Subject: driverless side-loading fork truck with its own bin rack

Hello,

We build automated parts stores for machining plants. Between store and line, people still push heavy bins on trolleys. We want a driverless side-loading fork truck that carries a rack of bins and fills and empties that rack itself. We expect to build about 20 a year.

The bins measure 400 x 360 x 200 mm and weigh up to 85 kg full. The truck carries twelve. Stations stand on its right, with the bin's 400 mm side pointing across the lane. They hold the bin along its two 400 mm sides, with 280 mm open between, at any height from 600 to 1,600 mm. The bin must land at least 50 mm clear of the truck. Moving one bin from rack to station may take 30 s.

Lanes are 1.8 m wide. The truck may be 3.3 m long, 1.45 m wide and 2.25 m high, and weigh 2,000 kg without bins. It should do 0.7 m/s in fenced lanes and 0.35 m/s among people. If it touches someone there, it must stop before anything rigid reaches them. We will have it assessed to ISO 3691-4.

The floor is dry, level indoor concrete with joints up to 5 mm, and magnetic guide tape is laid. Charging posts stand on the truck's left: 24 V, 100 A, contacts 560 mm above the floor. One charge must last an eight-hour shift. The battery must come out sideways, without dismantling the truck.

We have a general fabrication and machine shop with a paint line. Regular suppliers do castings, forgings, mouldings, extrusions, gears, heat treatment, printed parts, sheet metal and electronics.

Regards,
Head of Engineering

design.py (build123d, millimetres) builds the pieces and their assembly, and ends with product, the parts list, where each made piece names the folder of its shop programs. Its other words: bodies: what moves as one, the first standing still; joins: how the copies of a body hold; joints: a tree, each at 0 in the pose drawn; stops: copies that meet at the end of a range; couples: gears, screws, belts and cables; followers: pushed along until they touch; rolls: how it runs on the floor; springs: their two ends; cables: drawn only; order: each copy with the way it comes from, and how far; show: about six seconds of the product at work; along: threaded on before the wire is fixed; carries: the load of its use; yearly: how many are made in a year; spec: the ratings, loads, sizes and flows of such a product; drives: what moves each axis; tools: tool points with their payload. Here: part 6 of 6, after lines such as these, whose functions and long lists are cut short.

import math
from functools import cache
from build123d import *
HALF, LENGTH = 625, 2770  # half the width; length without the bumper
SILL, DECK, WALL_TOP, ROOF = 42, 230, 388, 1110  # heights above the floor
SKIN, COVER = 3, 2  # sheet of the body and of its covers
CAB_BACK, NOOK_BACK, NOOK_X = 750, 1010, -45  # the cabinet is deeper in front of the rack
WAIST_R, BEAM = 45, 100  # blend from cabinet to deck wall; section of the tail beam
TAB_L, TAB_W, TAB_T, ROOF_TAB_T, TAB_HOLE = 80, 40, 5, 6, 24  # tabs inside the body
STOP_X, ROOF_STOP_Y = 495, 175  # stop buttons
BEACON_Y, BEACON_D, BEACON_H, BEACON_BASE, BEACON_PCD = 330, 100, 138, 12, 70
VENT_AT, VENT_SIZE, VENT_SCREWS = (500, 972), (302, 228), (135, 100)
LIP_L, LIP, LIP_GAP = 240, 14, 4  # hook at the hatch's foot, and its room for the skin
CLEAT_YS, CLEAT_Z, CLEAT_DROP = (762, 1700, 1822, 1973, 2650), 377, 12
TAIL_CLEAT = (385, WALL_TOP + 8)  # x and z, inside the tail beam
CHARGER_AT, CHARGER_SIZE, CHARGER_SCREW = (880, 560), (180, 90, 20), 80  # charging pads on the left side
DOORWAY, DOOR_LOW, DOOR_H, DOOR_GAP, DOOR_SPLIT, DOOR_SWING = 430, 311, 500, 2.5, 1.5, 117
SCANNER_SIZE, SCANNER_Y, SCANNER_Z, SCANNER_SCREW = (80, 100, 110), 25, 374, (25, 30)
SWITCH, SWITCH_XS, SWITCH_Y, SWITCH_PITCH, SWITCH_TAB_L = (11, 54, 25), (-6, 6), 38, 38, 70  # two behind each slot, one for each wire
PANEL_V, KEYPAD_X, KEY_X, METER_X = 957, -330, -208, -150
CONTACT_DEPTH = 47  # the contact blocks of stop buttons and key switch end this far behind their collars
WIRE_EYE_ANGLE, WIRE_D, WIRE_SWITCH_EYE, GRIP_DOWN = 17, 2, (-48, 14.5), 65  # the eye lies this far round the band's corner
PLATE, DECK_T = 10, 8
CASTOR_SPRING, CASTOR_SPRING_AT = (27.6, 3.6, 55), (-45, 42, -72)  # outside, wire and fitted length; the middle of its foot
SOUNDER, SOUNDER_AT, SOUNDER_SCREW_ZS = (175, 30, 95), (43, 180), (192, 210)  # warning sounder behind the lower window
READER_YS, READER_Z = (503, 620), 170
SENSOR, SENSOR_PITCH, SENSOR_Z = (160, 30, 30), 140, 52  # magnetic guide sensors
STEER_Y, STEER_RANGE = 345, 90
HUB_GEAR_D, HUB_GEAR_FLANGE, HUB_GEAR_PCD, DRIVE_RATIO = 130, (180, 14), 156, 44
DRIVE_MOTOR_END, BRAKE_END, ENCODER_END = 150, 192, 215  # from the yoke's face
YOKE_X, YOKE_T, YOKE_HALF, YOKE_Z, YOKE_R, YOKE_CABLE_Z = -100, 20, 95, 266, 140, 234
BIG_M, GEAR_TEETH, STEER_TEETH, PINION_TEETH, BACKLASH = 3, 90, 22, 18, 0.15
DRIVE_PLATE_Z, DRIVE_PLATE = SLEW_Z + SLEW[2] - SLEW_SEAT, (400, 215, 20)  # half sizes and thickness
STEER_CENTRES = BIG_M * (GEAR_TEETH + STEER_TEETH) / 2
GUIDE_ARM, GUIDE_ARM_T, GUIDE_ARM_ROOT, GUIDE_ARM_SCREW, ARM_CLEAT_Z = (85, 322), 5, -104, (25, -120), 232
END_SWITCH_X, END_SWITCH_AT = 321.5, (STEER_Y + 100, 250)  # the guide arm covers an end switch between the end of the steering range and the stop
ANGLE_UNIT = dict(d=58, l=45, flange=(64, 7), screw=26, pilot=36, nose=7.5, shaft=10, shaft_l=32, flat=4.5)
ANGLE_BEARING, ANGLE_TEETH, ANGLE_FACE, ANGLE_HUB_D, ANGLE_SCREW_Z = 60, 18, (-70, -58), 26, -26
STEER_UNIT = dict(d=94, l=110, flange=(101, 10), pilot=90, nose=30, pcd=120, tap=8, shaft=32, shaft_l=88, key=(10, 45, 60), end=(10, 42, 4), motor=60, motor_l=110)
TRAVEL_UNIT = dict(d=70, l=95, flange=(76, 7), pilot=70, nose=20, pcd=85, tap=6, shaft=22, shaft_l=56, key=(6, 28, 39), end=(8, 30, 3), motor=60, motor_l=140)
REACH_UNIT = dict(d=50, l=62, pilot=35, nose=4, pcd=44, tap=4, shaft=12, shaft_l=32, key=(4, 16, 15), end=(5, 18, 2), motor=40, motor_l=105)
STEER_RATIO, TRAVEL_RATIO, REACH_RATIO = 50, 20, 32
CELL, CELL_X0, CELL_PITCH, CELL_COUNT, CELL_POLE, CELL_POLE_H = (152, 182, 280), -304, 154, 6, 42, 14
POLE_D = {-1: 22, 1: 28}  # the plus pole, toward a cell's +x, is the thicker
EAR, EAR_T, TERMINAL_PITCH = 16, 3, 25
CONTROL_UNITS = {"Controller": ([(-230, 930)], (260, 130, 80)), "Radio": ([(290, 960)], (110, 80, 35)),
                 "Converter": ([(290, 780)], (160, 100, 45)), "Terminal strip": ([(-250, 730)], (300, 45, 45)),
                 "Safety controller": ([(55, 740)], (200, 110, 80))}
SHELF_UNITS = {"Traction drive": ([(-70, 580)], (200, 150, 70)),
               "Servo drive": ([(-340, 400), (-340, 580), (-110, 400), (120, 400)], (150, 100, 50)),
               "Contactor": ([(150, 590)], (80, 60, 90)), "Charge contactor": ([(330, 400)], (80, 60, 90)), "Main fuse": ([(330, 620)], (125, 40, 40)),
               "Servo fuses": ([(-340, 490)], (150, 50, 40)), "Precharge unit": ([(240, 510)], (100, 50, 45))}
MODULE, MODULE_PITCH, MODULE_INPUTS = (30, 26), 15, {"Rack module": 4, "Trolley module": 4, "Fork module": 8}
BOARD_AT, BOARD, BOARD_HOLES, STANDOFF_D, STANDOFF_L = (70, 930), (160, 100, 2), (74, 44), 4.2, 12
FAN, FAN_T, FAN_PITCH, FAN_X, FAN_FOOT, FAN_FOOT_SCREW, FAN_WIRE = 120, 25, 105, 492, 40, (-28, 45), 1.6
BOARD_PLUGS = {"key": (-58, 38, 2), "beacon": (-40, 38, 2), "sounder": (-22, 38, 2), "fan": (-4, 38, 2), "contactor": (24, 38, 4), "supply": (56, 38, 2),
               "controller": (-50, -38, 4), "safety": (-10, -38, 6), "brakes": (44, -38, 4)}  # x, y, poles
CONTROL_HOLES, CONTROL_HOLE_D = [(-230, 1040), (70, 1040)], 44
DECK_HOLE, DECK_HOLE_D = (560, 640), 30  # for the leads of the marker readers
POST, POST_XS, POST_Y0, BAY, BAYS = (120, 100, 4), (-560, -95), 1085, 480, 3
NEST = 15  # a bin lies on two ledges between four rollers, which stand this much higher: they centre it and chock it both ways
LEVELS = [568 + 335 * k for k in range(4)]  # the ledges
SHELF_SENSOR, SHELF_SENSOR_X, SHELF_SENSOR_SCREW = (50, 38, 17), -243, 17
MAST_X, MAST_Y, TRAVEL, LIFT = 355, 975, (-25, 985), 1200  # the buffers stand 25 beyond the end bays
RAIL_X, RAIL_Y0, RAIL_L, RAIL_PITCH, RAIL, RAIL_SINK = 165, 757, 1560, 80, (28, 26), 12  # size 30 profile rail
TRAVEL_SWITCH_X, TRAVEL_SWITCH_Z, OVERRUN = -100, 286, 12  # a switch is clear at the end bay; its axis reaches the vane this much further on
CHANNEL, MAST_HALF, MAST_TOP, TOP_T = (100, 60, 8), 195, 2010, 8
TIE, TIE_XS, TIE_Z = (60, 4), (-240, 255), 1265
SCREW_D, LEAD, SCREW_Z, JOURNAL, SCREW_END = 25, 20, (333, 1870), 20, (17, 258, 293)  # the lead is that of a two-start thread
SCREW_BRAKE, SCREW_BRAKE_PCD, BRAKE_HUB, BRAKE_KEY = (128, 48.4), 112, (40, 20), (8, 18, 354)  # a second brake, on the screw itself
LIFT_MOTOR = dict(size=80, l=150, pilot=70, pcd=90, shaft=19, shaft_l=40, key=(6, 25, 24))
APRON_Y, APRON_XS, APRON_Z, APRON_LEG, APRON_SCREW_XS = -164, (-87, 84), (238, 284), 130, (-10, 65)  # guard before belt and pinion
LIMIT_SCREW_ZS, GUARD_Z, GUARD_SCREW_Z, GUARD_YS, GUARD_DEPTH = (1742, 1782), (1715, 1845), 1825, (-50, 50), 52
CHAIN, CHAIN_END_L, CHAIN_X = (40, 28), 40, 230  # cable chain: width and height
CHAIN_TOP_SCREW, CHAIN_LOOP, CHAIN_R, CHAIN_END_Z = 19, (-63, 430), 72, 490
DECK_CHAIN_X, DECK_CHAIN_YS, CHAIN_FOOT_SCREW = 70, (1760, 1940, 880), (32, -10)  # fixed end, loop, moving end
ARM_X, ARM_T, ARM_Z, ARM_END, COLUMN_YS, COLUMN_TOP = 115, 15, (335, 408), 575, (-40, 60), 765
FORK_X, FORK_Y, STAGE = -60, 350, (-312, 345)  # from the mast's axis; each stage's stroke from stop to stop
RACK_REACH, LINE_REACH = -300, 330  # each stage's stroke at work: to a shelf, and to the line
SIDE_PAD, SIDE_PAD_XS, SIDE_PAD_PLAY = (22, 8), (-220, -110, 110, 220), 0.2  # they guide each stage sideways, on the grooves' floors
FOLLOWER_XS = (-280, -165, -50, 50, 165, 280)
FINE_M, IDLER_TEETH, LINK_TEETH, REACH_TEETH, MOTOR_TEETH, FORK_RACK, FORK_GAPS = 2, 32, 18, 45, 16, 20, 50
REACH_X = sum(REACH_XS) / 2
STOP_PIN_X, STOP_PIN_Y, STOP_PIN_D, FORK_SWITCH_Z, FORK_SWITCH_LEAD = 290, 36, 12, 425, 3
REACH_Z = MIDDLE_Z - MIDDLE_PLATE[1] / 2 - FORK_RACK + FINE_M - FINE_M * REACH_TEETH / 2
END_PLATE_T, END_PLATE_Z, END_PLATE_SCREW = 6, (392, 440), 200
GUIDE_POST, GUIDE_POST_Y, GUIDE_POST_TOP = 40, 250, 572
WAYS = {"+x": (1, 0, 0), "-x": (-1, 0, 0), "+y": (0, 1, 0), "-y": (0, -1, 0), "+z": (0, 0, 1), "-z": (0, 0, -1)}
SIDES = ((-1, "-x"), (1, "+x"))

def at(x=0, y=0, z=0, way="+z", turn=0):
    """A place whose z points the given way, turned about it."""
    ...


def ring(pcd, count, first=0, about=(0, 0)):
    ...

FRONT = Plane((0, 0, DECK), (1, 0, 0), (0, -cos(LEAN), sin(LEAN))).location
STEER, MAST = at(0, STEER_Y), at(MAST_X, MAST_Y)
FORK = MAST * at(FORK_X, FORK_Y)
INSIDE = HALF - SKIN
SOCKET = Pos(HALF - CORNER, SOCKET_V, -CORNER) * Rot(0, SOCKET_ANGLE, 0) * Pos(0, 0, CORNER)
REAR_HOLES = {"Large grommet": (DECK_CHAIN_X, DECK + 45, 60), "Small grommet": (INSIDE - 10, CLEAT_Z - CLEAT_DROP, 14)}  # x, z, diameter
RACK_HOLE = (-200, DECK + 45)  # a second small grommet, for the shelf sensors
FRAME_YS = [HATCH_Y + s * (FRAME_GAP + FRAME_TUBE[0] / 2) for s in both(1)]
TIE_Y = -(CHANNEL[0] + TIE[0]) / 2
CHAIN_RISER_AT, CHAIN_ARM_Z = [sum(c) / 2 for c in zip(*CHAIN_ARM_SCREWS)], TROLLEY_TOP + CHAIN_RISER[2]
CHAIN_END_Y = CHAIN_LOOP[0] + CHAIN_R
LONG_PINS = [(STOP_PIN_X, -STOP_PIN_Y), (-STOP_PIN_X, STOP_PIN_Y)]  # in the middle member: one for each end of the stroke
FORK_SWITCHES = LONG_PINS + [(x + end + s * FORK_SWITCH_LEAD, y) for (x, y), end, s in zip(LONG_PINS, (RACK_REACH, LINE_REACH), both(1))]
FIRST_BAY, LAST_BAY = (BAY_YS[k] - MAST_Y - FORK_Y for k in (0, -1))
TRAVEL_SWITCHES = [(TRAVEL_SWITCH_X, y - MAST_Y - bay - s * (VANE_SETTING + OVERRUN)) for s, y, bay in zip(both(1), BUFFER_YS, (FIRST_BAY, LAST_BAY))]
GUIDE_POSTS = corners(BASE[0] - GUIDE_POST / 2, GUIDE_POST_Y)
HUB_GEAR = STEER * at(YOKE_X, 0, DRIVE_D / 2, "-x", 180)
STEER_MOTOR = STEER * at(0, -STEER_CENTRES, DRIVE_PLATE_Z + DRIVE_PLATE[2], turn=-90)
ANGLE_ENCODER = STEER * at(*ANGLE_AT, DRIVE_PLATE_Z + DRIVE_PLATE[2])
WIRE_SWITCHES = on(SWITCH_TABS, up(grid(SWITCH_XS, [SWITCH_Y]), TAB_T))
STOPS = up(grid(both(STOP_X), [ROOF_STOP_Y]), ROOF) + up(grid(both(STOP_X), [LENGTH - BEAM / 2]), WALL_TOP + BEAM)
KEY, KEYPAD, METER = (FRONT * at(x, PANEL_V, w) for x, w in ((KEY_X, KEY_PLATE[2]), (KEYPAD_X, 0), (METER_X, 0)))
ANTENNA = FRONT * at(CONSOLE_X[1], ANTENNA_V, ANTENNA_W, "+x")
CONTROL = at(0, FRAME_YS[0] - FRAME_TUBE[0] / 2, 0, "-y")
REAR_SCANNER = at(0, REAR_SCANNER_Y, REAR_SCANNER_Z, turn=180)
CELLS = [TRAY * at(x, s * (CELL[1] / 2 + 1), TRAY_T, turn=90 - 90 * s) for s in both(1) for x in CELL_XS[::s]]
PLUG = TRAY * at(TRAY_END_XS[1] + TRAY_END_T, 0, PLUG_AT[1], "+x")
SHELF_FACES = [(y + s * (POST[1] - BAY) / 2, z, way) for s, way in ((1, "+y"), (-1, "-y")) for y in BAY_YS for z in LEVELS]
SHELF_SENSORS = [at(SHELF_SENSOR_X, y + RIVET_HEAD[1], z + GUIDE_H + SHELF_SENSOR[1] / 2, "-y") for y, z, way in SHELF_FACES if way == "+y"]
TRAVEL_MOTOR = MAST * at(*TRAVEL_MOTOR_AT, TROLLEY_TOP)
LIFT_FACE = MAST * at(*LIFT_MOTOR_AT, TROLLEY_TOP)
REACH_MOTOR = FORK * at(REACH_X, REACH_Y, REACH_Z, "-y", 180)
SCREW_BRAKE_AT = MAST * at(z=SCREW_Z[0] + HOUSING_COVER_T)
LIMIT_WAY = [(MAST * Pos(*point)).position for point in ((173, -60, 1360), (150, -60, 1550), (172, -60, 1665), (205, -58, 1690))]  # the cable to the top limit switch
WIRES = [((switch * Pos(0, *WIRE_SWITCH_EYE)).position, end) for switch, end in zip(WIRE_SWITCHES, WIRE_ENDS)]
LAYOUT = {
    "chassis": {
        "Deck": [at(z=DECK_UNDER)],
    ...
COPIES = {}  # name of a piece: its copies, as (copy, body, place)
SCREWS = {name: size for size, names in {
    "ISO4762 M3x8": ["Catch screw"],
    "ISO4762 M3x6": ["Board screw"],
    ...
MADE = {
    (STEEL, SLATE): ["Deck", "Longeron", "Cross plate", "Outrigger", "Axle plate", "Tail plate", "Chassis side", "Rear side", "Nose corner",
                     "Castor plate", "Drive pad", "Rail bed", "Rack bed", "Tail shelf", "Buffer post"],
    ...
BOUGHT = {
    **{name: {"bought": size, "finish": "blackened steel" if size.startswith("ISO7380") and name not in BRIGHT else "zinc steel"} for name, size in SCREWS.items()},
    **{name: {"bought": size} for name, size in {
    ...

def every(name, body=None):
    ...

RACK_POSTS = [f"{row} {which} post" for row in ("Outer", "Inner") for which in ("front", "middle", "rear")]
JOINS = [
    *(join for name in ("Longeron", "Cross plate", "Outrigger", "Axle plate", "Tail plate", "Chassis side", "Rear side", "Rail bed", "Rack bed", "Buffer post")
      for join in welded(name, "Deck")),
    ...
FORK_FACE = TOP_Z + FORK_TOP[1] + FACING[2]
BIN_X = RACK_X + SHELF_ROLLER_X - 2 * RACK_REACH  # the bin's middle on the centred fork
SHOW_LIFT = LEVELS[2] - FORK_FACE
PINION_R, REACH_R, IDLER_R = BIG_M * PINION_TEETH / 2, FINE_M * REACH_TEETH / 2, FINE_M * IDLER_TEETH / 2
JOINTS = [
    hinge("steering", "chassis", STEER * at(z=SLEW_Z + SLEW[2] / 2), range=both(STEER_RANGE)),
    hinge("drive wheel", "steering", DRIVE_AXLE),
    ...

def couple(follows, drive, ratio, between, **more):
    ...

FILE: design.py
COUPLES = [
    couple("traction rotor", "drive wheel", DRIVE_RATIO, ["Traction rotor-1", "Hub output-1"], unit=True),
    couple("steering pinion", "steering", -GEAR_TEETH / STEER_TEETH, ["Steering pinion-1", "Steering gear-1"]),
    couple("steering rotor", "steering pinion", STEER_RATIO, ["Steering rotor-1", "Steering shaft-1"], unit=True),
    couple("angle pinion", "steering", -GEAR_TEETH / ANGLE_TEETH, ["Angle pinion-1", "Steering gear-1"]),
    couple("travel pinion", "travel", -math.degrees(1 / PINION_R), ["Pinion-1", "Travel rack-1"]),
    couple("travel rotor", "travel pinion", TRAVEL_RATIO, ["Travel rotor-1", "Travel shaft-1"], unit=True),
    couple("lift screw", "lift", -360 / LEAD, ["Ball screw-1", "Ball nut-1"], unit=True),
    {"follows": "lift rotor", "drive": "lift screw", "between": ["Motor pulley-1", "Screw pulley-1"], "belt": "Belt-1"},
    couple("reach pinion", "reach", math.degrees(1 / REACH_R), ["Reach pinion-1", "Fork rack-2"]),
    couple("motor gear", "reach pinion", REACH_TEETH / MOTOR_TEETH, ["Motor gear-1", "Reach pinion-1"]),
    couple("second pinion", "motor gear", MOTOR_TEETH / REACH_TEETH, ["Reach pinion-2", "Motor gear-1"]),
    couple("reach rotor", "motor gear", REACH_RATIO, ["Reach rotor-1", "Reach shaft-1"], unit=True),
    couple("idler", "reach", -math.degrees(1 / IDLER_R), ["Idler-1", "Fork rack-1"]),
    couple("link gear", "idler", -IDLER_TEETH / LINK_TEETH, ["Link gear-1", "Idler-1"]),
    couple("second idler", "link gear", -LINK_TEETH / IDLER_TEETH, ["Idler-2", "Link gear-1"]),
    couple("fork top", "second idler", -math.radians(IDLER_R), ["Fork rack-3", "Idler-2"])]


# ================================================================ Order of assembly
def put(name, way, travel=60, body=None):
    """All copies from one side, or the left half from -x and the right half from +x."""
    names = every(name, body) if name in COPIES else [name]
    if way in ("x", "y", "z"):
        half = len(names) // 2
        return [{"put": part, "from": WAYS[sign + way], "travel": travel} for sign, part in (("-", names[:half]), ("+", names[half:]))]
    return [{"put": names, "from": WAYS[way] if way in WAYS else list(way), "travel": travel}]


def fit(*names, travel=0, body=None, only=slice(None), sense=1, aside=None):
    """Each copy comes in along its own z: a screw from the side of its head. aside: a move that brings it over its hole."""
    steps = []
    for name in names:
        ways = {}
        for copy, _, place in [entry for entry in COPIES[name] if body in (None, entry[1])][only]:
            ways.setdefault(tuple(round(sense * c, 4) + 0.0 for c in Plane(place).z_dir), []).append(copy)
        length = travel or (int(SCREWS[name].split("x")[1]) + 2 if name in SCREWS else 60)
        steps += [{"put": same, "path": [[c * length for c in way], aside]} if aside else {"put": same, "from": way, "travel": length} for way, same in ways.items()]
    return steps


def unit(names, way, travel, k=1):
    """The parts of one bought unit, together."""
    return [{"put": [f"{name}-{k}" for name in names], "from": WAYS[way] if way in WAYS else list(way), "travel": travel}]


def group(name, way, travel, *steps):
    return [{"group": name, "steps": [step for some in steps for step in some]}, *put(f"@{name}", way, travel)]


def first(copy):
    return [{"put": [copy]}]


def gearmotor_unit(name):
    return [{"put": [f"{name} {part}-1" for part in ("gearbox", "shaft", "motor", "rotor")]}]


def pinion_steps(name, pinion, way):
    return put(pinion, way, 70) + fit(f"{name} end washer", f"{name} end screw", travel=30)


def gearmotor_steps(name, pinion):
    return gearmotor_unit(name), fit(f"{name} key", travel=10), pinion_steps(name, pinion, "-z")


def gear_on_pin(name, gear, k, way):
    """The bush is pressed into the gear, the gear goes on its pin, and the pin is pressed home."""
    return group(name, way, 15, first(gear), put(f"Idler bush-{k}", way, 30), put(f"Idler pin-{k}", way, 40))


OUT, UP_SLOPE = Plane(FRONT).z_dir, Plane(FRONT).y_dir
WHEEL_RINGS = ("Wheel inner ring", "Wheel outer ring")
ORDER = [step for steps in (
    group("chassis", "+z", 10,
          first("Deck-1"), put("Longeron", "-z", 320), put("Cross plate", "-z", 200), put("Outrigger", "-z", 200), put("Axle plate", "-z", 200),
          put("Castor plate", "x", 300), put("Tail plate", "+y"), put("Chassis side", "x"), put("Rear side", "x"), put("Nose corner", "-y", 200),
          put("Drive pad", "+z"), put("Rail bed", "+z"), put("Rack bed", "+z"), put("Buffer post", "+z"), put("Tail shelf", "-z"),
          [{"put": [f"Castor {part}-{k}" for part in ("top", "fork", "arm", "wheel")] + every("Castor spring", f"{side} castor"), "from": WAYS["-z"], "travel": 200}
           for k, side in ((1, "left"), (2, "right"))], fit("Castor screw", "Side screw"), put("Rear scanner", "+y", 120), fit("Rear scanner screw"),
          put("Marker reader", "-z", 200), fit("Reader screw"), fit("Guide sensor", "Guide sensor screw", body="chassis"), fit("Steering end switch", "Switch lock nut", body="chassis"),
          put("Sounder", "+z"), fit("Sounder screw"), fit("Deck grommet", travel=15)),
    fit("Stub axle", "Stub screw"),
    *(group(f"{side} wheel", way, 90,
            first(f"Wheel hub-{k}"), put(f"Load tyre-{k}", way, 80), unit(WHEEL_RINGS, SIDES[2 - k][1], 30, 2 * k - 1),
            put(f"Wheel spacer-{k}", way), unit(WHEEL_RINGS, way, 30, 2 * k)) for k, side, way in ((1, "left", "-x"), (2, "right", "+x"))),
    fit("Wheel circlip", "Hub cap", "Hub cap screw"),
    group("drive unit", "+z", 420,
          first("Drive plate-1"), unit(("Slew outer ring", "Slew inner ring"), "-z", 40), fit("Slew outer screw"),
          group("steering gearmotor", "+z", 110, *gearmotor_steps("Steering", "Steering pinion")),
          unit(("Angle encoder", "Angle shaft"), "+z", 40), fit("Angle encoder screw"), put("Angle pinion", "-z"), fit("Angle set screw"),
          fit("Steering gearbox screw"), put("Steering gear", "-z"), put("Steering stop", "-z"), fit("Steering stop screw"),
          group("yoke", "-z", 40, first("Yoke top-1"), put("Yoke side", "-z"), put("Yoke gusset", "-z")), fit("Slew inner screw"),
          put("Cable guard", "+x"), fit("Cable guard screw"),
          unit(("Hub gearbox", "Hub output", "Traction motor", "Traction rotor", "Traction brake", "Traction encoder"), "-x", 150), fit("Hub gearbox screw", travel=240),
          group("drive wheel", "+x", 100, first("Drive hub-1"), put("Drive tyre", "+x", 90)), fit("Drive wheel screw"),
          group("guide arm", "-z", 10, first("Guide arm-1"), fit("Guide sensor", "Guide sensor screw", "Cleat", "Cleat screw", body="steering")),
          fit("Guide arm screw")),
    fit("Drive plate screw", "Rail", "Rail screw", "Travel rack", "Travel rack screw", "Travel buffer", "Travel vane", "Vane screw"),
    fit("Chain foot", "Deck chain screw", body="chassis"),
    put("Rail block", "+y", RAIL_L + 10),
    group("battery frame", "+z", 160,
          first("Bearer-1"), put("Front post", "-y"), put("Bearer-2", "+y"), put("Rear post", "+y"), put("Frame foot", "-z"), put("Keeper rail", "+z", 360),
          put("Shelf angle", "+z", 300), fit("Tray roller", travel=15), fit("Tray stop", "Tray screw", only=slice(2))),
    fit("Frame screw"),
    group("drive shelf", "+z", 260,
          first("Drive shelf-1"), fit(*SHELF_UNITS, "Drive unit screw"),
          group("fan", "+z", 20, first("Fan bracket-1"), unit(("Fan frame", "Fan rotor"), "+x", 30), put("Fan guard", "x", 10), fit("Fan screw"), fit("Fan nut", travel=10)),
          fit("Fan bracket screw")),
    fit("Drive shelf screw"),
    group("control plate", "-y", 20, first("Control plate-1"), fit("Standoff", sense=-1), fit("Control nut", "Plate grommet", travel=10),
          fit(*CONTROL_UNITS, "Control unit screw", "Stop board", "Board screw")),
    fit("Control plate screw"),
    group("body", "+z", 900,
          first("Front-1"), *(group(f"{side} side", way, 60, first(f"{side} side-1"), fit(f"{side} skin nut", travel=10)) for side, way in (("Left", "-x"), ("Right", "+x"))),
          put("Rear wall", "+z", 900), put("Tail", "+y", 120), put("Body foot", "-z"),
          put("Roof tab", "+z"), put("Switch tab", "+y"), put("Scanner shelf", "+y"), put("Door rail", -OUT), fit("Hood arch", "Hood cheek"), put("Hood sill", OUT),
          group("console", UP_SLOPE, 60, first("Console-1"), fit("Console nut", travel=10)),
          fit(*REAR_HOLES, "Rack grommet", travel=10), put("Scanner", "-y", 120), fit("Scanner screw"), put("Bumper switch", "+y", 100), fit("Bumper switch screw"),
          fit("Pendant socket", "Socket nut", "Door catch", "Catch screw", "Cleat", "Cleat screw", body="chassis"),
          [{"put": ["Keypad-1", "Keys-1", "Display-1", *every("Keypad lamp")], "from": list(OUT), "travel": 60}],
          fit("Meter", "Panel screw", "Key plate", "Key switch", "Key switch nut"), fit("Key contacts", sense=-1),
          [{"put": ["Charging block-1", *every("Charging pad")], "from": WAYS["-x"], "travel": 20}], fit("Charging screw"),
          *(unit(("Stop button", "Stop head"), "+z", 30, k) for k in (3, 4)), fit("Stop nut", only=slice(2, 4)), fit("Stop contacts", only=slice(2, 4), sense=-1)),
    fit("Body screw"),
    group("battery", "+x", 1090, first("Tray-1"), put("Tray end", "+z", 330), put("Cell", "+z", 330),
          fit("Tray grommet", travel=10), fit("Tray handle", "Tray handle screw", "Battery plug", "Plug screw")),
    [{"put": every("Tray stop")[2:], "from": WAYS["+z"], "travel": 60}], fit("Tray screw", only=slice(2, 4)),
    [{"put": ["Tray knob-1"], "path": [[0, -130, 0], [-120, 0, 0], [0, -400, 0]]}],
    *(group(f"door {k}", OUT, 60, first(f"Door-{k}"), fit("Door pull", body=body), put("Door bush", -OUT, body=body)) for k, body in ((1, "left door"), (2, "right door"))),
    put("Door washer", OUT, 30), fit("Door pivot", travel=32),
    [{"group": "hatch", "steps": first("Hatch-1") + put("Hatch spacer", "-x") + put("Hatch lip", "-x")},
     {"put": ["@hatch"], "path": [[0, 0, LIP], [2 * LIP, 0, 0]]}], fit("Hatch screw"),
    group("roof", UP_SLOPE, 200,
          first("Roof-1"), unit(("Beacon base", "Beacon dome"), "+z", 20), fit("Handle", "Roof fitting screw"),
          *(unit(("Stop button", "Stop head"), "+z", 30, k) for k in (1, 2)), fit("Stop nut", only=slice(2)), fit("Stop contacts", only=slice(2), sense=-1)),
    fit("Roof screw", "Antenna", "Antenna screw", "Lid washer"), fit("Antenna nut", travel=10), put("Console lid", UP_SLOPE, 150), fit("Lid screw"),
    put("Vent panel", "x"), put("Tall cover", "x"), put("Short cover", "x"), fit("Cover screw", "Access cap", "Access cap screw"),
    fit("Rack module", "Module screw", body="chassis"),
    group("rack", "+z", 300,
          first("Rack foot-1"), put("Rack foot-2", "+z"), *(put(post, "+z") for post in RACK_POSTS), fit("Post cap", "Head rail"),
          [{"put": every("Head rail cap")[k::2], "from": WAYS[way], "travel": 20} for k, (_, way) in enumerate(SIDES)], fit("Rack tie")),
    fit("Rack screw", travel=200, aside=(-HALF, 0, 0)), fit("Rivet nut", travel=25),
    *(group(f"shelf rail {k + 1}", way, 60, first(rail), put(stop, way), fit("Shelf sensor", only=slice(k, k + 1)), fit("Shelf sensor screw", only=slice(2 * k, 2 * k + 2)))
      for k, (rail, stop, (_, _, way)) in enumerate(zip(every("Front shelf rail") + every("Rear shelf rail"), every("Shelf stop"), SHELF_FACES))),
    fit("Outer shelf roller", "Inner shelf roller", "Reflector", "Post screw", travel=30),
    group("stacker", "+z", 300,
          first("Trolley-1"), put("Stop lug", "-z"), fit("Stop lug screw", "Lift buffer", "Chain riser", "Chain arm", "Chain arm screw", "Thrust housing"),
          fit("Travel switch", "Switch lock nut", "Trolley module", "Module screw", body="stacker"),
          fit("Chain foot", "Deck chain screw", body="stacker"),
          *(unit(("Thrust inner ring", "Thrust outer ring"), "+z", 40, k) for k in (1, 2)), fit("Thrust cover", "Thrust screw"),
          unit(("Screw brake", "Brake hub"), "+z", 60), fit("Brake screw"),
          group("travel gearmotor", "+z", 100, *gearmotor_steps("Travel", "Pinion")),
          fit("Gearbox screw", body="stacker"),
          group("lift motor", "+z", 70, [{"put": ["Lift motor-1", "Lift rotor-1"]}], fit("Motor key", travel=8), put("Motor pulley", "-z"),
                fit("Pulley set screw", body="lift rotor")),
          group("mast", "+z", 60, first("Mast tie-1"), put("Left upright", "+y"), put("Right upright", "+y"), put("Mast foot", "-z")),
          fit("Mast screw", travel=400, aside=(HALF, 0, 0)),
          group("carriage", "+z", MAST_TOP - ARM_Z[0] + 10,
                first("Nut plate-1"), put("Carriage back", "+y"), put("Carriage arm", "x"), put("Arm tie", "+y"), put("Side block", "x"),
                fit("Roller stub", "Side follower", "Side follower nut"),
                *(group(f"roller {k}", SIDES[k > 2][1], 30, first(f"Main roller-{k}"), unit(("Roller inner ring", "Roller outer ring"), SIDES[k > 2][1], 30, k),
                        fit("Roller circlip", body=f"roller {k}", travel=10)) for k in range(1, 5)), fit("Shaft circlip", travel=10)),
          group("ball screw", "+z", 260, [{"put": ["Ball screw-1", "Ball nut-1"]}], fit("Brake key", travel=10)),
          fit("Ball nut screw"), put("Lock nut", "-z"), fit("Screw key", travel=8), put("Screw pulley", "-z"), fit("Pulley washer", "Pulley end screw", travel=20),
          fit("Pulley set screw", body="lift screw"),
          [{"put": ["Belt-1"], "in_place": "wound"}],  # it passes the flanges while the motor is lifted out of its pilot and moved toward the screw
          fit("Lift motor screw", travel=400, aside=(0, -HALF, 0)), fit("Lift motor washer", "Lift motor nut", travel=15),
          put("Belt guard", "-y", APRON_LEG + 10), fit("Belt guard screw"),
          put("Lift stop", "+z", 110), fit("Lift stop screw"), put("Head bar", "-y"), fit("Head bar screw"),
          group("head bracket", "+z", 150, first("Head bracket-1"), put("Head gusset", "+z"), put("Top housing", "-z"), fit("Top housing screw"),
                unit(("Top inner ring", "Top outer ring"), "-z", 30)),
          fit("Head bracket screw", "Top plate", "Top plate screw"), unit(("Limit switch", "Limit lever"), "+x", 60),
          fit("Limit switch screw", "Guard spacer"), put("Switch guard", "+x"), fit("Guard washer", "Guard screw")),
    fit("Block screw", travel=400, aside=(HALF, 0, 0)),
    group("fork", "+z", 120,
          first("Fork base-1"), fit("Stop pin", "Fork rack", "Base rack screw", body="carriage"),
          fit("Fork switch", "Switch lock nut", "Fork module", "Module screw", body="carriage"),
          group("reach drive", "-z", 90, first("Reach plate-1"), group("reach gearmotor", "-y", 50, gearmotor_unit("Reach"), fit("Reach key", travel=8)),
                fit("Reach gearbox screw"), pinion_steps("Reach", "Motor gear", "+y"),
                *(gear_on_pin(f"reach pinion {k}", f"Reach pinion-{k}", k, "+y") for k in (1, 2))), fit("Reach plate screw"),
          group("fork middle", "+z", 60, first("Middle plate-1"), fit("Long stop pin", "Fork rack", "Middle rack screw", body="fork middle", travel=90),
                group("idler bar", "+y", 40, first("Middle bar-2"),
                      *(gear_on_pin(f"idler {k}", gear, k, "-y") for k, gear in enumerate(("Idler-1", "Link gear-1", "Idler-2"), 3))),
                put("Middle bar-1", "-y"), fit("Middle bar screw")),
          *(group(f"roller bar {k + 1}", "+y" if k % 2 else "-y", 20, first(f"Roller bar-{k + 1}"), fit("Side pad", only=slice(k * len(SIDE_PAD_XS), (k + 1) * len(SIDE_PAD_XS))),
                  fit("Fork follower", "Fork follower nut", only=slice(k * len(FOLLOWER_XS), (k + 1) * len(FOLLOWER_XS)))) for k in range(4)),
          group("fork top", "+z", 40, first("Fork top-1"), fit("Stop pin", "Fork rack", "Top rack screw", body="fork top")), fit("Fork top screw", "Fork facing"),
          fit("Guide post", "Under screw", "Bin sensor"), put("Fork end plate", "x"), fit("End plate screw"),
          put("Bin guide", "+z", 160), fit("Bin guide screw")),
    fit("Fork base screw"), put("Chain bracket", "+x"), fit("Chain bracket screw"),
    put("Chain top", "+x"), fit("Mast chain screw"), put("Chain end", "+z"), fit("Chain end screw"),
    group("bumper", "-y", 260, first("Bumper band-1"), put("Bumper stiffener", "+y"), fit("Eye nut", "Band washer", "Eye screw", "Band screw", "Band nut")),
    put("Clamp strip", "x"), fit("Clamp strip screw"),
    fit("Rope grip", travel=20),
    put("Cable tie", "-y", 30),
) for step in steps]

# ================================================================ Cables
UNITS = {**CONTROL_UNITS, **SHELF_UNITS}
REACH_DRIVE, LIFT_DRIVE, TRAVEL_DRIVE, STEER_DRIVE = range(4)
LOOM_Y, OVER_Z, UNDER_Z, BEHIND_Y = 130, 1000, 398, 720  # the ways in front of the control plate, over the shelf, under the tray and behind it


def wire(d, finish, *through):
    return {"d": d, "finish": finish, "through": [[body, list(point), list(Vector(*way).normalized())] for body, point, way in through]}


def cable(d, *route, finish="black rubber"):
    """Through the corners of a route, which are rounded; a body's name holds for the points after it."""
    body, marks = "chassis", []
    for entry in route:
        if isinstance(entry, str):
            body = entry
        elif not marks or (Vector(*entry) - marks[-1][1]).length > 0.1:
            marks.append((body, Vector(*entry)))
    runs = [b - a for (_, a), (_, b) in zip(marks, marks[1:])]
    room = [run.length * (0.48 if 0 < k < len(runs) - 1 else 0.96) for k, run in enumerate(runs)]
    through = [(*marks[0], runs[0])]
    for k, (body, corner) in enumerate(marks[1:-1]):
        bend = min(3.5 * d, *room[k:k + 2])
        through += [(body, corner - runs[k].normalized() * bend, runs[k]), (body, corner + runs[k + 1].normalized() * bend, runs[k + 1])]
    through.append((*marks[-1], runs[-1]))
    return wire(d, finish, *through)


def spot(place, x=0, y=0, z=0):
    return tuple((place * Pos(x, y, z)).position)


def lead(name, k, copy=0, level=None):
    """From terminal k of a boxed unit out to the way that its cables take."""
    length, width, high = UNITS[name][1]
    x, y, z = spot(COPIES[name][copy][2], (k - (length // TERMINAL_PITCH - 1) / 2) * TERMINAL_PITCH, width / 2 - 14, high)
    return [(x, y, z), (x, level or LOOM_Y, z) if name in CONTROL_UNITS else (x, y, level or OVER_Z)]


def plug(name):
    x, y, z = spot(CONTROL * at(*BOARD_AT, STANDOFF_L + BOARD[2]), *BOARD_PLUGS[name][:2])
    return [(x, y, z), (x, LOOM_Y + 40, z)]


def to(points):
    return points[::-1]


def hole(k, dx=0, dz=0):
    """Through a hole of the control plate, front to back."""
    x, z = CONTROL_HOLES[k]
    return [(x + dx, y, z + dz) for y in (LOOM_Y + 40, FRAME_YS[0] + 20)]


def socket(face, size, top, out=45):
    return [spot(face, -size / 2 - 8 - away, 0, top - 10) for away in (out, 0)]


def servo_socket(face, unit, out=45):
    return socket(face, unit["motor"], unit["l"] + unit["motor_l"], out)


def down_behind(name, k, copy, x):
    """From a drive over the shelf's rear edge."""
    return [*lead(name, k, copy), (x, BEHIND_Y, OVER_Z)]


def to_the_wheel(y):
    """Down the steering bearing's bore, over the guard and through the yoke's side."""
    return [(-36, STEER_Y + y, UNDER_Z), "steering", (-36, STEER_Y + y, YOKE_Z + 7), (YOKE_X + 24, STEER_Y + y, YOKE_CABLE_Z)]


def traction_cable(d, k, y, finish="black rubber"):
    x = -70 + 3 * y
    return cable(d, *down_behind("Traction drive", k, 0, x), (x, BEHIND_Y, UNDER_Z), *to_the_wheel(y), (YOKE_X - 60, STEER_Y + y, YOKE_CABLE_Z - 4), finish=finish)


# The deck chain's cables lie side by side in this order, each with its diameter
IN_CHAIN = {"reach": 8, "sensor bus": 7, "travel": 8, "travel signals": 6, "lift U": 7, "lift V": 7, "lift W": 7, "lift signals": 7}


def chain_x(name):
    widths = [d + 1 for d in IN_CHAIN.values()]
    k = list(IN_CHAIN).index(name)
    return DECK_CHAIN_X - sum(widths) / 2 + sum(widths[:k]) + widths[k] / 2


def stacker_cable(name, *start):
    """Down behind the battery, through the large grommet in three rows, and along the deck to the chain's foot."""
    k, (x, z, _) = list(IN_CHAIN).index(name), REAR_HOLES["Large grommet"]
    x, z, y = x + 12 * (k // 3 - 1), z + 12 * (k % 3 - 1), BEHIND_Y - 18 + 9 * (k % 3)
    return cable(IN_CHAIN[name], *start, (x, y, DECK + 150), (x, y, z), (x, CAB_BACK + 60, z), (chain_x(name), CAB_BACK + 220, DECK + 18),
                 (chain_x(name), DECK_CHAIN_YS[0], DECK + 18))


def from_drive(k, copy, dx=0):
    x, y, z = lead("Servo drive", k, copy)[0]
    return [(x + dx, y, z), (x + dx, y, OVER_Z), (x + dx, BEHIND_Y, OVER_Z), (x + dx, BEHIND_Y, OVER_Z - 170)]


def from_plate(name, k, x):
    """From a unit on the control plate, under the battery."""
    return [*lead(name, k), (x, LOOM_Y, 600), (x, 230, UNDER_Z), (x, 640, UNDER_Z)]


def from_chain(name, high=None):
    x, z = chain_x(name), CHAIN_ARM_Z + TAB_T + 18
    return ["stacker", (x, DECK_CHAIN_YS[2], z), (x, DECK_CHAIN_YS[2] - 45, z)] + ([(x, DECK_CHAIN_YS[2] - 45, high)] if high else [])


def from_trolley_module(k, level, dy):
    """Forward past the left upright."""
    end, (x, y, z) = to(port("Trolley module", k, level))
    return [end, (x, y, z), (x, MAST_Y - 66, z), (MAST_X + TIE_XS[0] + 55, MAST_Y + TIE_Y + dy, z)]


def up_the_mast(dy):
    """To the left end of the mast's tie, and into it."""
    x, y = MAST_X + TIE_XS[0], MAST_Y + TIE_Y + dy
    return [(x + 55, y, 800), (x + 55, y, ROOF), (x - 30, y, TIE_Z - 60), (x - 30, y, TIE_Z)]


def chain_top(dx, dy):
    """Inside the mast's tie, down to the cable chain's plug."""
    return [spot(MAST, CHAIN_X + dx, TIE_Y + dy, TIE_Z + z) for z in (4, -TIE[0] / 2)]


def port(name, k, level, copy=0):
    """From a height down into socket k of an input module."""
    x, y, z = spot(COPIES[name][copy][2], 0, (k - (MODULE_INPUTS[name] + 1) / 2) * MODULE_PITCH, MODULE[1] + 5)
    return [(x, y, level), (x, y, z)]


def to_fork_module(k, x, level):
    """Along the gap between mast and fork, from a place across the truck."""
    above, end = port("Fork module", k, level)
    return [(x, CARRIAGE_WAY[0], level), (above[0], CARRIAGE_WAY[0], level), above, end]


def bin_sensor_lead(post, k, level):
    """Down its post; from a rear one, forward under the fork's base."""
    x, y = GUIDE_POSTS[post]
    start, out = (spot(FORK, x, y + math.copysign(away, y), GUIDE_POST_TOP + 20) for away in (12, 30))
    x = out[0] + math.copysign(12, x) * (y > 0)
    under = [(x, way, END_PLATE_Z[0] - 5) for way in (out[1], CARRIAGE_WAY[0])] if y > 0 else []
    return cable(4, "carriage", start, out, *under, *to_fork_module(k, x, level))


def fork_switch_lead(switch, k, level):
    start, (x, y, z) = (spot(FORK, *FORK_SWITCHES[switch], FORK_SWITCH_Z - depth) for depth in (60, 86))
    x -= math.copysign(10, FORK_SWITCHES[switch][0]) * (switch < len(LONG_PINS))
    return cable(4, "carriage", start, (*start[:2], z), (x, CARRIAGE_WAY[0], z), *to_fork_module(k, x, level))


def travel_switch_lead(switch, k, level):
    x, y, z = spot(MAST, *TRAVEL_SWITCHES[switch], TRAVEL_SWITCH_Z + 60)
    return cable(4, "stacker", (x, y, z), (x, y, level), *port("Trolley module", k, level))


def shelf_sensor_lead(bay, level):
    """Down the inner post, beside the leads of the shelves above."""
    start = spot(SHELF_SENSORS[bay * len(LEVELS) + level], SHELF_SENSOR[0] / 2, 0, SHELF_SENSOR[2] / 2)
    x, y, z = POST_XS[1] - POST[0] / 2 - 3, start[1] - 6 * level, DECK + 70 + 10 * level
    return cable(4, start, (x - 20, *start[1:]), (x, y, start[2] - 40), (x, y, z + 40), *port("Rack module", level + 1, z, bay))


def lift_socket(k):
    return [spot(LIFT_FACE, -LIFT_MOTOR["size"] / 2 - 6 - out, 8 * (k % 2) - 4, LIFT_MOTOR["l"] + 8 * (k // 2) + 2) for out in (45, 0)]


def pole(cell, sign, z=0):
    return Vector(spot(cell, sign * CELL_POLE, 0, CELL[2] + CELL_POLE_H + z))


def cell_link(cell, following):
    """From one cell's plus to the next one's minus."""
    plus, minus = pole(cell, 1, -7), pole(following, -1, -7)
    way = (minus - plus).normalized()
    return cable(11, plus + way * POLE_D[1] / 2, minus - way * POLE_D[-1] / 2)


def battery_lead(cell, sign, finish):
    x, y, z = spot(PLUG, sign * 15, 48, 15)
    start = pole(cell, sign, 2)  # it leaves level, through the tray's end, and so stays under the tray's rim
    return cable(12, start, (x + 25, start.Y, start.Z), (x, y, z + 50), (x, y, z), finish=finish)


def main_lead(s, end, finish):
    x, y, z = spot(PLUG, s * 15, -48, 15)
    return cable(12, (x, y, z), (x, y, z - 50), (x, y + s * 110, z - 50), (x, y + s * 110, OVER_Z + 20), *to(end), finish=finish)

def stop_back(k, out=40):
    return [spot(STOPS[k], 0, 0, z) for z in (-CONTACT_DEPTH, -CONTACT_DEPTH - out)]


def panel_back(place, depth):
    return [spot(place, 0, v, w) for v, w in ((0, -depth), (0, -75), (-120, -75))]


RED = "red rubber"
SIDE_WAY = (INSIDE - 8, CLEAT_Z - CLEAT_DROP)
CARRIAGE_WAY = (MAST_Y + 70, ARM_Z[1] + 50)
DECK_R = (CHAIN_ARM_Z + TAB_T - DECK) / 2

# Supply rails
#   battery 24 V 400 Ah, twelve cells in series, to the fuse block: 250 A to the main contactor, 125 A to the charge contactor, 20 A to the terminal strip
#   charging pads 100 A: dead until the controller closes the charge contactor at the station
#   precharge 15 A, from the fuse block over the precharge unit's relay and 1 ohm to the contactor's load side. The stop board's RUN feeds that unit,
#   which closes the contactor once the bus is within 2 V of the battery, and gives up after a second
#   drive bus 24 V 250 A, after the main contactor: traction controller (200 A peak) and the servo fuse block
#   servo feeders, one each: lift 37 A (44 A peak) on 2 x 10 mm2 and 50 A; travel and steering 20 A (58 A peak) on 2 x 4 mm2 and 25 A; reach 5 A on 2 x 1.5 mm2 and 10 A
#   logic 24 V 7.3 A, from the converter over the stop board's 10 A fuse and the key switch (10 A, on 2 x 1.5 mm2): both controllers, radio, terminal, modules, sensors, beacon, sounder, fan
#   brakes 24 V 3.5 A, from the stop board's relays: traction controller, then the lift, reach and travel drives, each of which switches its own brakes;
#   the same cable takes the second stop channel to every drive's safe torque off. CAN has a cable of its own.
# Drivers and inputs
#   traction motor, brake, encoder: traction controller, three cables through the steering bearing; a fourth takes the encoder's safe output to the safety controller
#   angle encoder, steering end switches, marker readers: safety controller, a cable each
#   lift motor: its drive, on three single cores of 6 mm2; one more cable for its encoder and brake and for those of the screw.
#   If the two encoders disagree, the belt has failed, and the screw's brake closes.
#   travel motor: its drive, on 3 x 2.5 mm2, and a signal cable; steering (3 x 2.5 mm2) and reach (3 x 0.75 mm2): one hybrid cable each
#   stop buttons and the four bumper switches (two pulsed channels each), both scanners, the key's reset, the pendant's enabling switch: safety controller.
#   It drives the stop board's two force-guided relays, which drop the main contactor and the brakes, and reads their and the contactor's mirror contacts back.
#   A scanner's warning field slows the truck, and its stop field halts it until the way is clear; the safety controller picks the fields from its two encoders.
#   By these it also stops the truck above 0.4 m/s; above 0.3 backwards or steered over 45 degrees; and above 0.8 in a fenced lane,
#   which begins where both marker readers read its markers, and lasts for a counted distance.
#   A button or the bumper needs the key's reset. With the pendant's enabling switch held, the truck creeps off an obstacle at 0.1 m/s.
#   guide sensors, pendant's keys, charge contactor: controller; shelf sensors: a lead each to the module of their bay, and on over CAN
#   travel switches and top limit switch: a lead each to the trolley's module; fork switches and bin sensors: a lead each to the fork's module.
#   Both modules hang on the safety controller's sensor bus, which runs through the cable chains; the stacker runs only with the fork centred,
#   and the truck only with the stacker also parked at the first bay, where it loads the braked wheel.
#   If the lift's drive stays at its current limit for 0.1 s, it stops and brakes; downward the limit is 700 N.
# Cable ties inside the body, and the edge strip in the holes of the thick plates, are left out
CABLES = [
    # battery and drive bus
    *(cell_link(*neighbours) for neighbours in zip(CELLS, CELLS[1:])),
    battery_lead(CELLS[0], -1, "black rubber"), battery_lead(CELLS[-1], 1, RED),
    main_lead(1, lead("Main fuse", 4, level=OVER_Z + 20), RED), main_lead(-1, lead("Traction drive", 6, level=OVER_Z + 20), "black rubber"),
    cable(12, *lead("Main fuse", 0), *to(lead("Contactor", 2)), finish=RED),
    cable(12, *lead("Contactor", 0), *to(lead("Traction drive", 7)), finish=RED),
    cable(5, *lead("Main fuse", 3, level=OVER_Z - 50), *to(lead("Precharge unit", 3, level=OVER_Z - 50)), finish=RED),
    cable(5, *lead("Precharge unit", 0, level=OVER_Z - 35), *to(lead("Contactor", 0, level=OVER_Z - 35)), finish=RED),
    cable(12, *lead("Traction drive", 7, level=OVER_Z + 35), *to(lead("Servo fuses", 5, level=OVER_Z + 35)), finish=RED),
    cable(12, *lead("Traction drive", 6, level=OVER_Z + 60), *to(lead("Servo fuses", 4, level=OVER_Z + 60))),
    *(cable(d, *lead("Servo fuses", k, level=level), *to(lead("Servo drive", 0, drive, level))) for k, (d, drive, level) in enumerate((
        (16, LIFT_DRIVE, OVER_Z), (8, REACH_DRIVE, OVER_Z - 30), (11, TRAVEL_DRIVE, OVER_Z - 30), (11, STEER_DRIVE, OVER_Z + 15)))),
    *(cable(11, (-HALF, CHARGER_AT[0] + y, CHARGER_AT[1]), (-540, CHARGER_AT[0] + y, CHARGER_AT[1]), (-540, CHARGER_AT[0] + y, OVER_Z + 45),
            *to(lead(name, k, level=OVER_Z + 45)), finish=finish) for y, name, k, finish in ((8, "Charge contactor", 0, RED), (-8, "Traction drive", 6, "black rubber"))),
    cable(11, *lead("Charge contactor", 2), *to(lead("Main fuse", 1)), finish=RED),
    # logic supply
    cable(6, *lead("Terminal strip", 0), *hole(0, -8, 8), *to(lead("Main fuse", 2, level=CONTROL_HOLES[0][1] + 8)), finish=RED),
    cable(6, *lead("Terminal strip", 1), *hole(0, 8, 8), *to(lead("Traction drive", 6, level=CONTROL_HOLES[0][1] + 8))),
    cable(8, *lead("Terminal strip", 11), *to(lead("Converter", 5))),
    cable(7, *lead("Converter", 0, level=LOOM_Y + 40), *to(plug("supply"))),
    cable(6, *plug("controller"), (-60, LOOM_Y, 900), *to(lead("Controller", 9))),
    cable(6, *lead("Controller", 8), *to(lead("Radio", 0))),
    cable(6, *lead("Controller", 4), *hole(0, 0, -8), *to(lead("Servo drive", 5, REACH_DRIVE, CONTROL_HOLES[0][1] - 8))),
    *(cable(5, *lead("Servo drive", 5, a, OVER_Z - 50), *to(lead(name, 5, b, OVER_Z - 50))) for a, name, b in (
        (REACH_DRIVE, "Servo drive", LIFT_DRIVE), (LIFT_DRIVE, "Servo drive", TRAVEL_DRIVE), (TRAVEL_DRIVE, "Servo drive", STEER_DRIVE), (STEER_DRIVE, "Traction drive", 0))),
    cable(7, *plug("safety"), *to(lead("Safety controller", 4, level=LOOM_Y + 10))),
    cable(6, *lead("Safety controller", 0), *to(lead("Controller", 9, level=LOOM_Y - 10))),
    cable(5, *plug("contactor"), *hole(1, 9, 5), *to(lead("Precharge unit", 2, level=CONTROL_HOLES[1][1] + 5))),
    cable(5, *lead("Precharge unit", 1, level=OVER_Z - 20), *to(lead("Contactor", 1, level=OVER_Z - 20))),
    cable(5, *plug("brakes"), *hole(1, 0, -10), *to(lead("Traction drive", 4, level=CONTROL_HOLES[1][1] - 10))),
    cable(5, *lead("Traction drive", 4), *to(lead("Servo drive", 2, LIFT_DRIVE))),
    *(cable(5, *lead("Servo drive", 1, a), *to(lead("Servo drive", k, b))) for a, b, k in ((LIFT_DRIVE, REACH_DRIVE, 2), (REACH_DRIVE, TRAVEL_DRIVE, 2), (TRAVEL_DRIVE, STEER_DRIVE, 2))),
    cable(4, *lead("Controller", 8, level=LOOM_Y + 40), *hole(1, 0, 11), *to(lead("Charge contactor", 1, level=CONTROL_HOLES[1][1] + 11))),
    cable(4, *plug("fan"), *hole(1, 10, -5), (FAN_X + 12, 380, VENT_AT[1] + 50), (FAN_X + 12, 380, VENT_AT[1]), (FAN_X + 12, VENT_AT[0] - FAN / 2, VENT_AT[1])),
    # console and roof
    cable(5, *plug("beacon"), *hole(1, -10), (0, BEACON_Y, CONTROL_HOLES[1][1]), (0, BEACON_Y, ROOF)),
    cable(7, *panel_back(KEY, CONTACT_DEPTH), *to(plug("key"))),
    cable(4, *panel_back(KEY, CONTACT_DEPTH), *to(lead("Safety controller", 1))),
    cable(6, *panel_back(KEYPAD, 40), (KEYPAD_X, LOOM_Y, 1010), *to(lead("Controller", 0))),
    cable(5, *panel_back(METER, 35), (METER_X + 80, LOOM_Y - 10, 1000), *to(lead("Terminal strip", 10, level=LOOM_Y - 10))),
    cable(4, spot(ANTENNA), spot(ANTENNA, z=-30), spot(ANTENNA, -170, 0, -30), *to(lead("Radio", 3))),
    # stop loops
    cable(6, *lead("Safety controller", 7), (STOP_X - 60, LOOM_Y + 20, 1020), *to(stop_back(1))),
    cable(6, *stop_back(0, 70), (-STOP_X + 80, LOOM_Y + 20, 1020), (STOP_X - 60, LOOM_Y + 10, 1020), *to(stop_back(1, 60))),
    cable(7, *stop_back(1, 300), (SIDE_WAY[0], 215, SIDE_WAY[1] + 90), (SIDE_WAY[0], 215, SIDE_WAY[1]), (SIDE_WAY[0], LENGTH - 70, SIDE_WAY[1]),
          *to(stop_back(3, 76))),
    cable(6, *stop_back(3, 60), *[(TAIL_CLEAT[0] + x, LENGTH - BEAM + SKIN + 8, TAIL_CLEAT[1] - CLEAT_DROP) for x in (40, -40)], (0, LENGTH - BEAM, WALL_TOP - 20),
          *to(stop_back(2, 60))),
    *(cable(4, *[spot(switch, 0, SWITCH[1] / 2 + y, z) for y, z in ((0, 14), (26, 14), (26, 250 + 6 * k))], *to(lead("Safety controller", 6, level=LOOM_Y - 20)))
      for k, switch in enumerate(WIRE_SWITCHES)),
    cable(7, *[(SCANNER_SIZE[0] / 2 + x, SCANNER_Y + y, SCANNER_Z + z) for x, y, z in ((0, 30, 95), (22, 22, 95), (22, 8, 16), (22, 85, 16))], (86, LOOM_Y - 10, 620),
          *to(lead("Safety controller", 3))),
    cable(7, *from_plate("Safety controller", 5, 214), (214, 640, 150), *[spot(REAR_SCANNER, x, SCANNER_SIZE[1] / 2 + y, 60) for x, y in ((-214, 90), (0, 90), (0, 0))]),
    # the bumper's wires: the sprung band keeps them taut; pushed in by 4 to 8 anywhere between x -580 and 580, it slackens one, whose switch trips
    *(wire(WIRE_D, "steel", *[("chassis", point, end - start) for point in (start, end)]) for start, end in WIRES),
    *(wire(WIRE_D, "steel", *[("chassis", point, end - start) for point in (start + grip.x_axis.direction * 3.5, (grip * Pos(3.5, 0, -6)).position)])
      for (start, end), (_, _, grip) in zip(WIRES, COPIES["Rope grip"])),  # each wire's tail comes back from the eye and ends in the grip
    # sensors below the deck, sounder and pendant socket
    *(cable(5, *[(s * x, 600, READER_Z - 60) for x in (HALF - PLATE - 30, 555)], *[(s * DECK_HOLE[0], y, z) for y, z in (
        (DECK_HOLE[1], DECK - 50), (DECK_HOLE[1], DECK + 70), (200, DECK + 70), (200, 560))], *to(lead("Safety controller", k))) for s, k in ((-1, 0), (1, 7))),
    *(cable(5, *[(s * x, *END_SWITCH_AT) for x in (END_SWITCH_X + 60, 425)], (s * 425, 200, END_SWITCH_AT[1] + 30), (s * 425, 200, 560),
            *to(lead("Safety controller", k))) for s, k in ((-1, 0), (1, 7))),
    cable(5, (-250, SOUNDER_AT[0], SOUNDER_AT[1] + SOUNDER[2]), (-250, SOUNDER_AT[0], 310), (-250, 100, 400), (-60, LOOM_Y, 620), *to(plug("sounder"))),
    cable(6, *[spot(FRONT * SOCKET, z=z) for z in (-20, -70)], *to(lead("Controller", 7))),
    cable(5, *[spot(FRONT * SOCKET, z=z) for z in (-20, -90)], *to(lead("Safety controller", 7, level=LOOM_Y - 10))),
    cable(6, *lead("Controller", 5), (90, LOOM_Y, 600), (100, 200, UNDER_Z), (200, 640, UNDER_Z), (200, 640, 150), (200, LENGTH - 120, 150),
          (62, LENGTH - 25, 115), (62, LENGTH - 25, SENSOR_Z + SENSOR[1] / 2)),
    # the rack: each shelf's sensor to the module of its bay, and CAN from module to module
    *(shelf_sensor_lead(bay, level) for bay in range(BAYS) for level in range(len(LEVELS))),
    cable(7, *from_plate("Controller", 1, RACK_HOLE[0]), *[(RACK_HOLE[0], NOOK_BACK + y, RACK_HOLE[1]) for y in (-80, 60)], *port("Rack module", 0, DECK + 62)),
    *(cable(7, *to(port("Rack module", 5, DECK + 62, bay)), *port("Rack module", 0, DECK + 62, bay + 1)) for bay in range(BAYS - 1)),
    cable(6, *lead("Controller", 5), (-110, LOOM_Y, 600), (-70, 260, UNDER_Z), (0, STEER_Y - 32, UNDER_Z), "steering", (0, STEER_Y - 32, YOKE_Z - 8),
          (32, STEER_Y - 85, YOKE_Z - 20), *[spot(STEER, CLEAT_DROP, GUIDE_ARM_T + 8 - GUIDE_ARM[1], z) for z in (YOKE_Z - 9, SENSOR_Z + SENSOR[1] / 2)]),
    # motors
    traction_cable(10, 0, -6, RED), traction_cable(10, 1, 5), traction_cable(7, 2, 14),
    cable(6, *lead("Safety controller", 1), (-90, LOOM_Y, 600), (-90, 260, UNDER_Z), *to_the_wheel(-15), (YOKE_X - 35, STEER_Y - 15, YOKE_CABLE_Z),
          *[spot(HUB_GEAR, x, y, z) for x, y, z in ((45, 100, 45), (45, 80, BRAKE_END + 12), (14, 25, BRAKE_END + 12))]),
    cable(6, *lead("Safety controller", 4), (112, LOOM_Y, 600), (112, 230, UNDER_Z),
          *[spot(ANGLE_ENCODER, 0, -ANGLE_UNIT["d"] / 2 - out, UNDER_Z - DRIVE_PLATE_Z - DRIVE_PLATE[2]) for out in (50, 0)]),
    cable(5, "steering", *[spot(HUB_GEAR, 0, y, z) for y, z in ((100, 125), (100, DRIVE_MOTOR_END + 30), (60, DRIVE_MOTOR_END + 30))]),
    cable(4, "steering", *[spot(HUB_GEAR, 15, y, z) for y, z in ((100, 125), (100, BRAKE_END + 12), (24, BRAKE_END + 12))]),
    cable(12, *lead("Servo drive", 4, STEER_DRIVE), (0, STEER_Y - STEER_CENTRES + 96, OVER_Z), *servo_socket(STEER_MOTOR, STEER_UNIT, 58)),
    stacker_cable("reach", *from_drive(4, REACH_DRIVE)), stacker_cable("travel", *from_drive(4, TRAVEL_DRIVE)), stacker_cable("travel signals", *from_drive(3, TRAVEL_DRIVE)),
    *(stacker_cable(f"lift {phase}", *from_drive(4, LIFT_DRIVE, dx)) for phase, dx in zip("UVW", (-7, 0, 7))), stacker_cable("lift signals", *from_drive(3, LIFT_DRIVE)),
    stacker_cable("sensor bus", *from_plate("Safety controller", 2, 130)),
    *(cable(7, *from_chain(f"lift {core}", 467 + 8 * (k // 2)), *lift_socket(k)) for k, core in enumerate(("U", "V", "W", "signals"))),
    cable(6, "stacker", *to(lift_socket(0)), spot(MAST, -140, -66, 395), spot(MAST, -66, -66, 365), spot(SCREW_BRAKE_AT, *ring(SCREW_BRAKE[0], 1, 225)[0], 22)),
    *(cable(IN_CHAIN[name], *from_chain(name, 540 + dz), *[(x, y, z + dz) for x, y, z in servo_socket(TRAVEL_MOTOR, TRAVEL_UNIT)]) for name, dz in (("travel", 4), ("travel signals", -4))),
    # the sensor bus: to the trolley's module, on through the mast's tie and chain, and to the fork's module
    cable(7, *from_chain("sensor bus", 410), spot(MAST, -190, -66, 410), spot(MAST, -105, -66, 410), *port("Trolley module", 0, 410)),
    travel_switch_lead(0, 4, 388), travel_switch_lead(1, 3, 394),
    cable(8, *from_chain("reach", 560), *up_the_mast(0), *chain_top(0, -4.5)),
    cable(7, "stacker", *from_trolley_module(5, 445, 14), *up_the_mast(14), *chain_top(-4, 4)),
    cable(7, "stacker", *from_trolley_module(2, 430, -14), *up_the_mast(-14), *[spot(MAST, TIE_XS[1] + 8, TIE_Y + y, TIE_Z + z) for y, z in ((-14, 16), (14, 55))], *LIMIT_WAY,
          spot(MAST, MAST_HALF + 15, -12, LIMIT_SCREW_ZS[0] - 40), spot(MAST, MAST_HALF + 15, -12, LIMIT_SCREW_ZS[0] - 15)),
    cable(8, "carriage", *[(MAST_X + CHAIN_X, y, CARRIAGE_WAY[1]) for y in (MAST_Y + CHAIN_END_Y + CHAIN[1] / 2, CARRIAGE_WAY[0])],
          (MAST_X + FORK_X + REACH_X + 85, *CARRIAGE_WAY), (MAST_X + FORK_X + REACH_X + 85, CARRIAGE_WAY[0], REACH_Z - 18), *servo_socket(REACH_MOTOR, REACH_UNIT, 57)),
    cable(7, "carriage", (MAST_X + CHAIN_X - 12, MAST_Y + CHAIN_END_Y + CHAIN[1] / 2, CARRIAGE_WAY[1] + 20), *to_fork_module(0, MAST_X + CHAIN_X - 12, CARRIAGE_WAY[1] + 20)),
    *(its_lead(which, k, CARRIAGE_WAY[1] + high) for k, (its_lead, which, high) in enumerate((
        (fork_switch_lead, 0, 10), (bin_sensor_lead, 3, 28), (bin_sensor_lead, 2, 34), (fork_switch_lead, 3, 10),
        (fork_switch_lead, 2, 16), (bin_sensor_lead, 0, 34), (bin_sensor_lead, 1, 28), (fork_switch_lead, 1, 22)), 1)),
    # the two harnessed cable chains, drawn round
    wire(CHAIN[1], "black plastic",
         *[("chassis", (DECK_CHAIN_X, y, DECK + CHAIN[1] / 2 + z), WAYS[way]) for y, z, way in (
             (DECK_CHAIN_YS[0] + CHAIN_END_L, 0, "+y"), (DECK_CHAIN_YS[1], 0, "+y"), (DECK_CHAIN_YS[1] + DECK_R, DECK_R, "+z"), (DECK_CHAIN_YS[1], 2 * DECK_R, "-y"))],
         ("stacker", (DECK_CHAIN_X, DECK_CHAIN_YS[2] + CHAIN_END_L, DECK + CHAIN[1] / 2 + 2 * DECK_R), WAYS["-y"])),
    wire(CHAIN[1], "black plastic", ("stacker", spot(MAST, CHAIN_X, TIE_Y, TIE_Z - TIE[0] / 2 - CHAIN_END_L), WAYS["-z"]),
         *[("carriage", spot(MAST, CHAIN_X, CHAIN_LOOP[0] + y * CHAIN_R, CHAIN_LOOP[1] + z * CHAIN_R), WAYS[way]) for y, z, way in ((-1, 0, "-z"), (0, -1, "+y"))],
         ("carriage", spot(MAST, CHAIN_X, CHAIN_END_Y, CHAIN_END_Z - CHAIN_END_L), WAYS["+z"]))]

BIN_KG = 85  # a full bin, on the fork and on each of the twelve shelves
BIN_NEWTONS = round(9.81 * BIN_KG)
product = {
    "name": "Side-loading fork AGV with on-board rack",
    "yearly": 20,
    "pieces": {**{name: {"folder": name.lower().replace(" ", "_"), "material": material, "finish": finish}
                  for (material, finish), names in MADE.items() for name in names}, **BOUGHT},
    "bodies": {body: [copy for name in pieces for copy in every(name, body)] for body, pieces in LAYOUT.items()},
    "joins": JOINS,
    "joints": JOINTS,
    "couples": COUPLES,
    "followers": [{"joint": "limit lever", "between": ["Limit lever-1", "Chain bracket-1"], "toward": -1}],
    "stops": [{"joint": name, "at": end, "between": between} for name, end, between in (
        ("travel", TRAVEL[0], ["Stop lug-1", "Travel buffer-1"]), ("travel", TRAVEL[1], ["Stop lug-1", "Travel buffer-2"]),
        ("lift", 0, ["Carriage arm-1", "Lift buffer-1"]), ("lift", LIFT, ["Side block-2", "Lift stop-1"]),
        ("reach", STAGE[0], ["Long stop pin-1", "Stop pin-1"]), ("reach", STAGE[1], ["Long stop pin-2", "Stop pin-2"]),
        ("fork top", STAGE[0], ["Stop pin-3", "Long stop pin-2"]), ("fork top", STAGE[1], ["Stop pin-4", "Long stop pin-1"]),
        ("left door", 0, ["Door-1", "Door catch-1"]), ("left door", DOOR_SWING, ["Door-1", "Front-1"]),
        ("right door", 0, ["Door-2", "Door catch-2"]), ("right door", DOOR_SWING, ["Door-2", "Front-1"]))],
    "springs": [{"copy": copy, "from": [body, spot(place, z=CASTOR_SPRING[2])], "to": [f"{body} arm", spot(place)]} for copy, body, place in COPIES["Castor spring"]],
    # The drives' current limits set the peaks, to what keys, teeth, tyre and carriage bear.
    # The brake gives 4.2 kN. With the stacker parked in front the tyre passes that on at a friction of 0.5, and 2.87 t and the rotor's 350 kg slow at 1.3 m/s2.
    # Among people the truck is held to 0.4 m/s. It then stops in 85 (8 to trip, 16 of delay, 61 of braking), to which a sliding tyre would add 4.
    # The band gives 205 in the middle, 135 at the end of the flat nose, and 87 against a leg 70 thick that stands flush with the truck's side.
    # The full 0.8 m/s is for fenced lanes only, where nobody walks.
    # Lifting 85 kg takes 2350 N. At the limit of 3000 a snagged fork, which creeps at 30 mm/s when it is out, bears 2.3 kN: 175 MPa in an arm, 10 kN on a roller.
    "drives": [
        {"joint": "drive wheel", "by": ["Traction motor-1", "Traction rotor-1"], "rated": 210, "peak": 450, "speed": 368, "brake": True},
        {"joint": "steering", "by": ["Steering motor-1", "Steering rotor-1"], "rated": 220, "peak": 400, "speed": 45},
        {"joint": "travel", "by": ["Travel motor-1", "Travel rotor-1"], "rated": 750, "peak": 2200, "speed": 420, "brake": True},
        {"joint": "lift", "by": ["Lift motor-1", "Lift rotor-1"], "rated": 2550, "peak": 3000, "speed": 250, "brake": True},
        {"joint": "reach", "by": ["Reach motor-1", "Reach rotor-1"], "rated": 550, "peak": 700, "speed": 155, "brake": True}],
    "tools": [{"on": "Fork top-1", "at": [BIN_X, MAST_Y + FORK_Y, FORK_FACE], "payload_kg": BIN_KG}],
    "rolls": {"along": [0, -1, 0], "wheels": [["drive wheel", "Drive tyre-1"], ["left wheel", "Load tyre-1"], ["right wheel", "Load tyre-2"],
                                              ["left castor wheel", "Castor wheel-1"], ["right castor wheel", "Castor wheel-2"]]},
    "cables": CABLES,
    "order": ORDER,
    # A bin rests on a shelf's two ledges.
    "carries": [{"on": list(rails), "newtons": BIN_NEWTONS} for rails in zip(every("Front shelf rail"), every("Rear shelf rail"))],
    "show": [{"move": {"steering": 35, "roll": 150}, "seconds": 0.6}, {"move": {"steering": -35, "roll": 450}, "seconds": 0.7},
             {"move": {"steering": 0, "roll": 600}, "seconds": 0.5}, {"move": {"travel": FIRST_BAY + BAY, "lift": SHOW_LIFT - 15}, "seconds": 1},
             {"move": {"reach": RACK_REACH}, "seconds": 0.6}, {"move": {"lift": SHOW_LIFT + NEST + 10}, "seconds": 0.3}, {"move": {"reach": 0}, "seconds": 0.6},
             {"move": {"travel": LAST_BAY, "lift": 320}, "seconds": 0.8}, {"move": {"reach": LINE_REACH}, "seconds": 0.6},
             {"move": {"lift": 280}, "seconds": 0.3}, {"move": {"reach": 0}, "seconds": 0.6}],
    "spec": {"grams": 1650000, "volts": 24, "run_hours": 8, "loads": [{"on": "Fork top-1", "newtons": BIN_NEWTONS}]}}
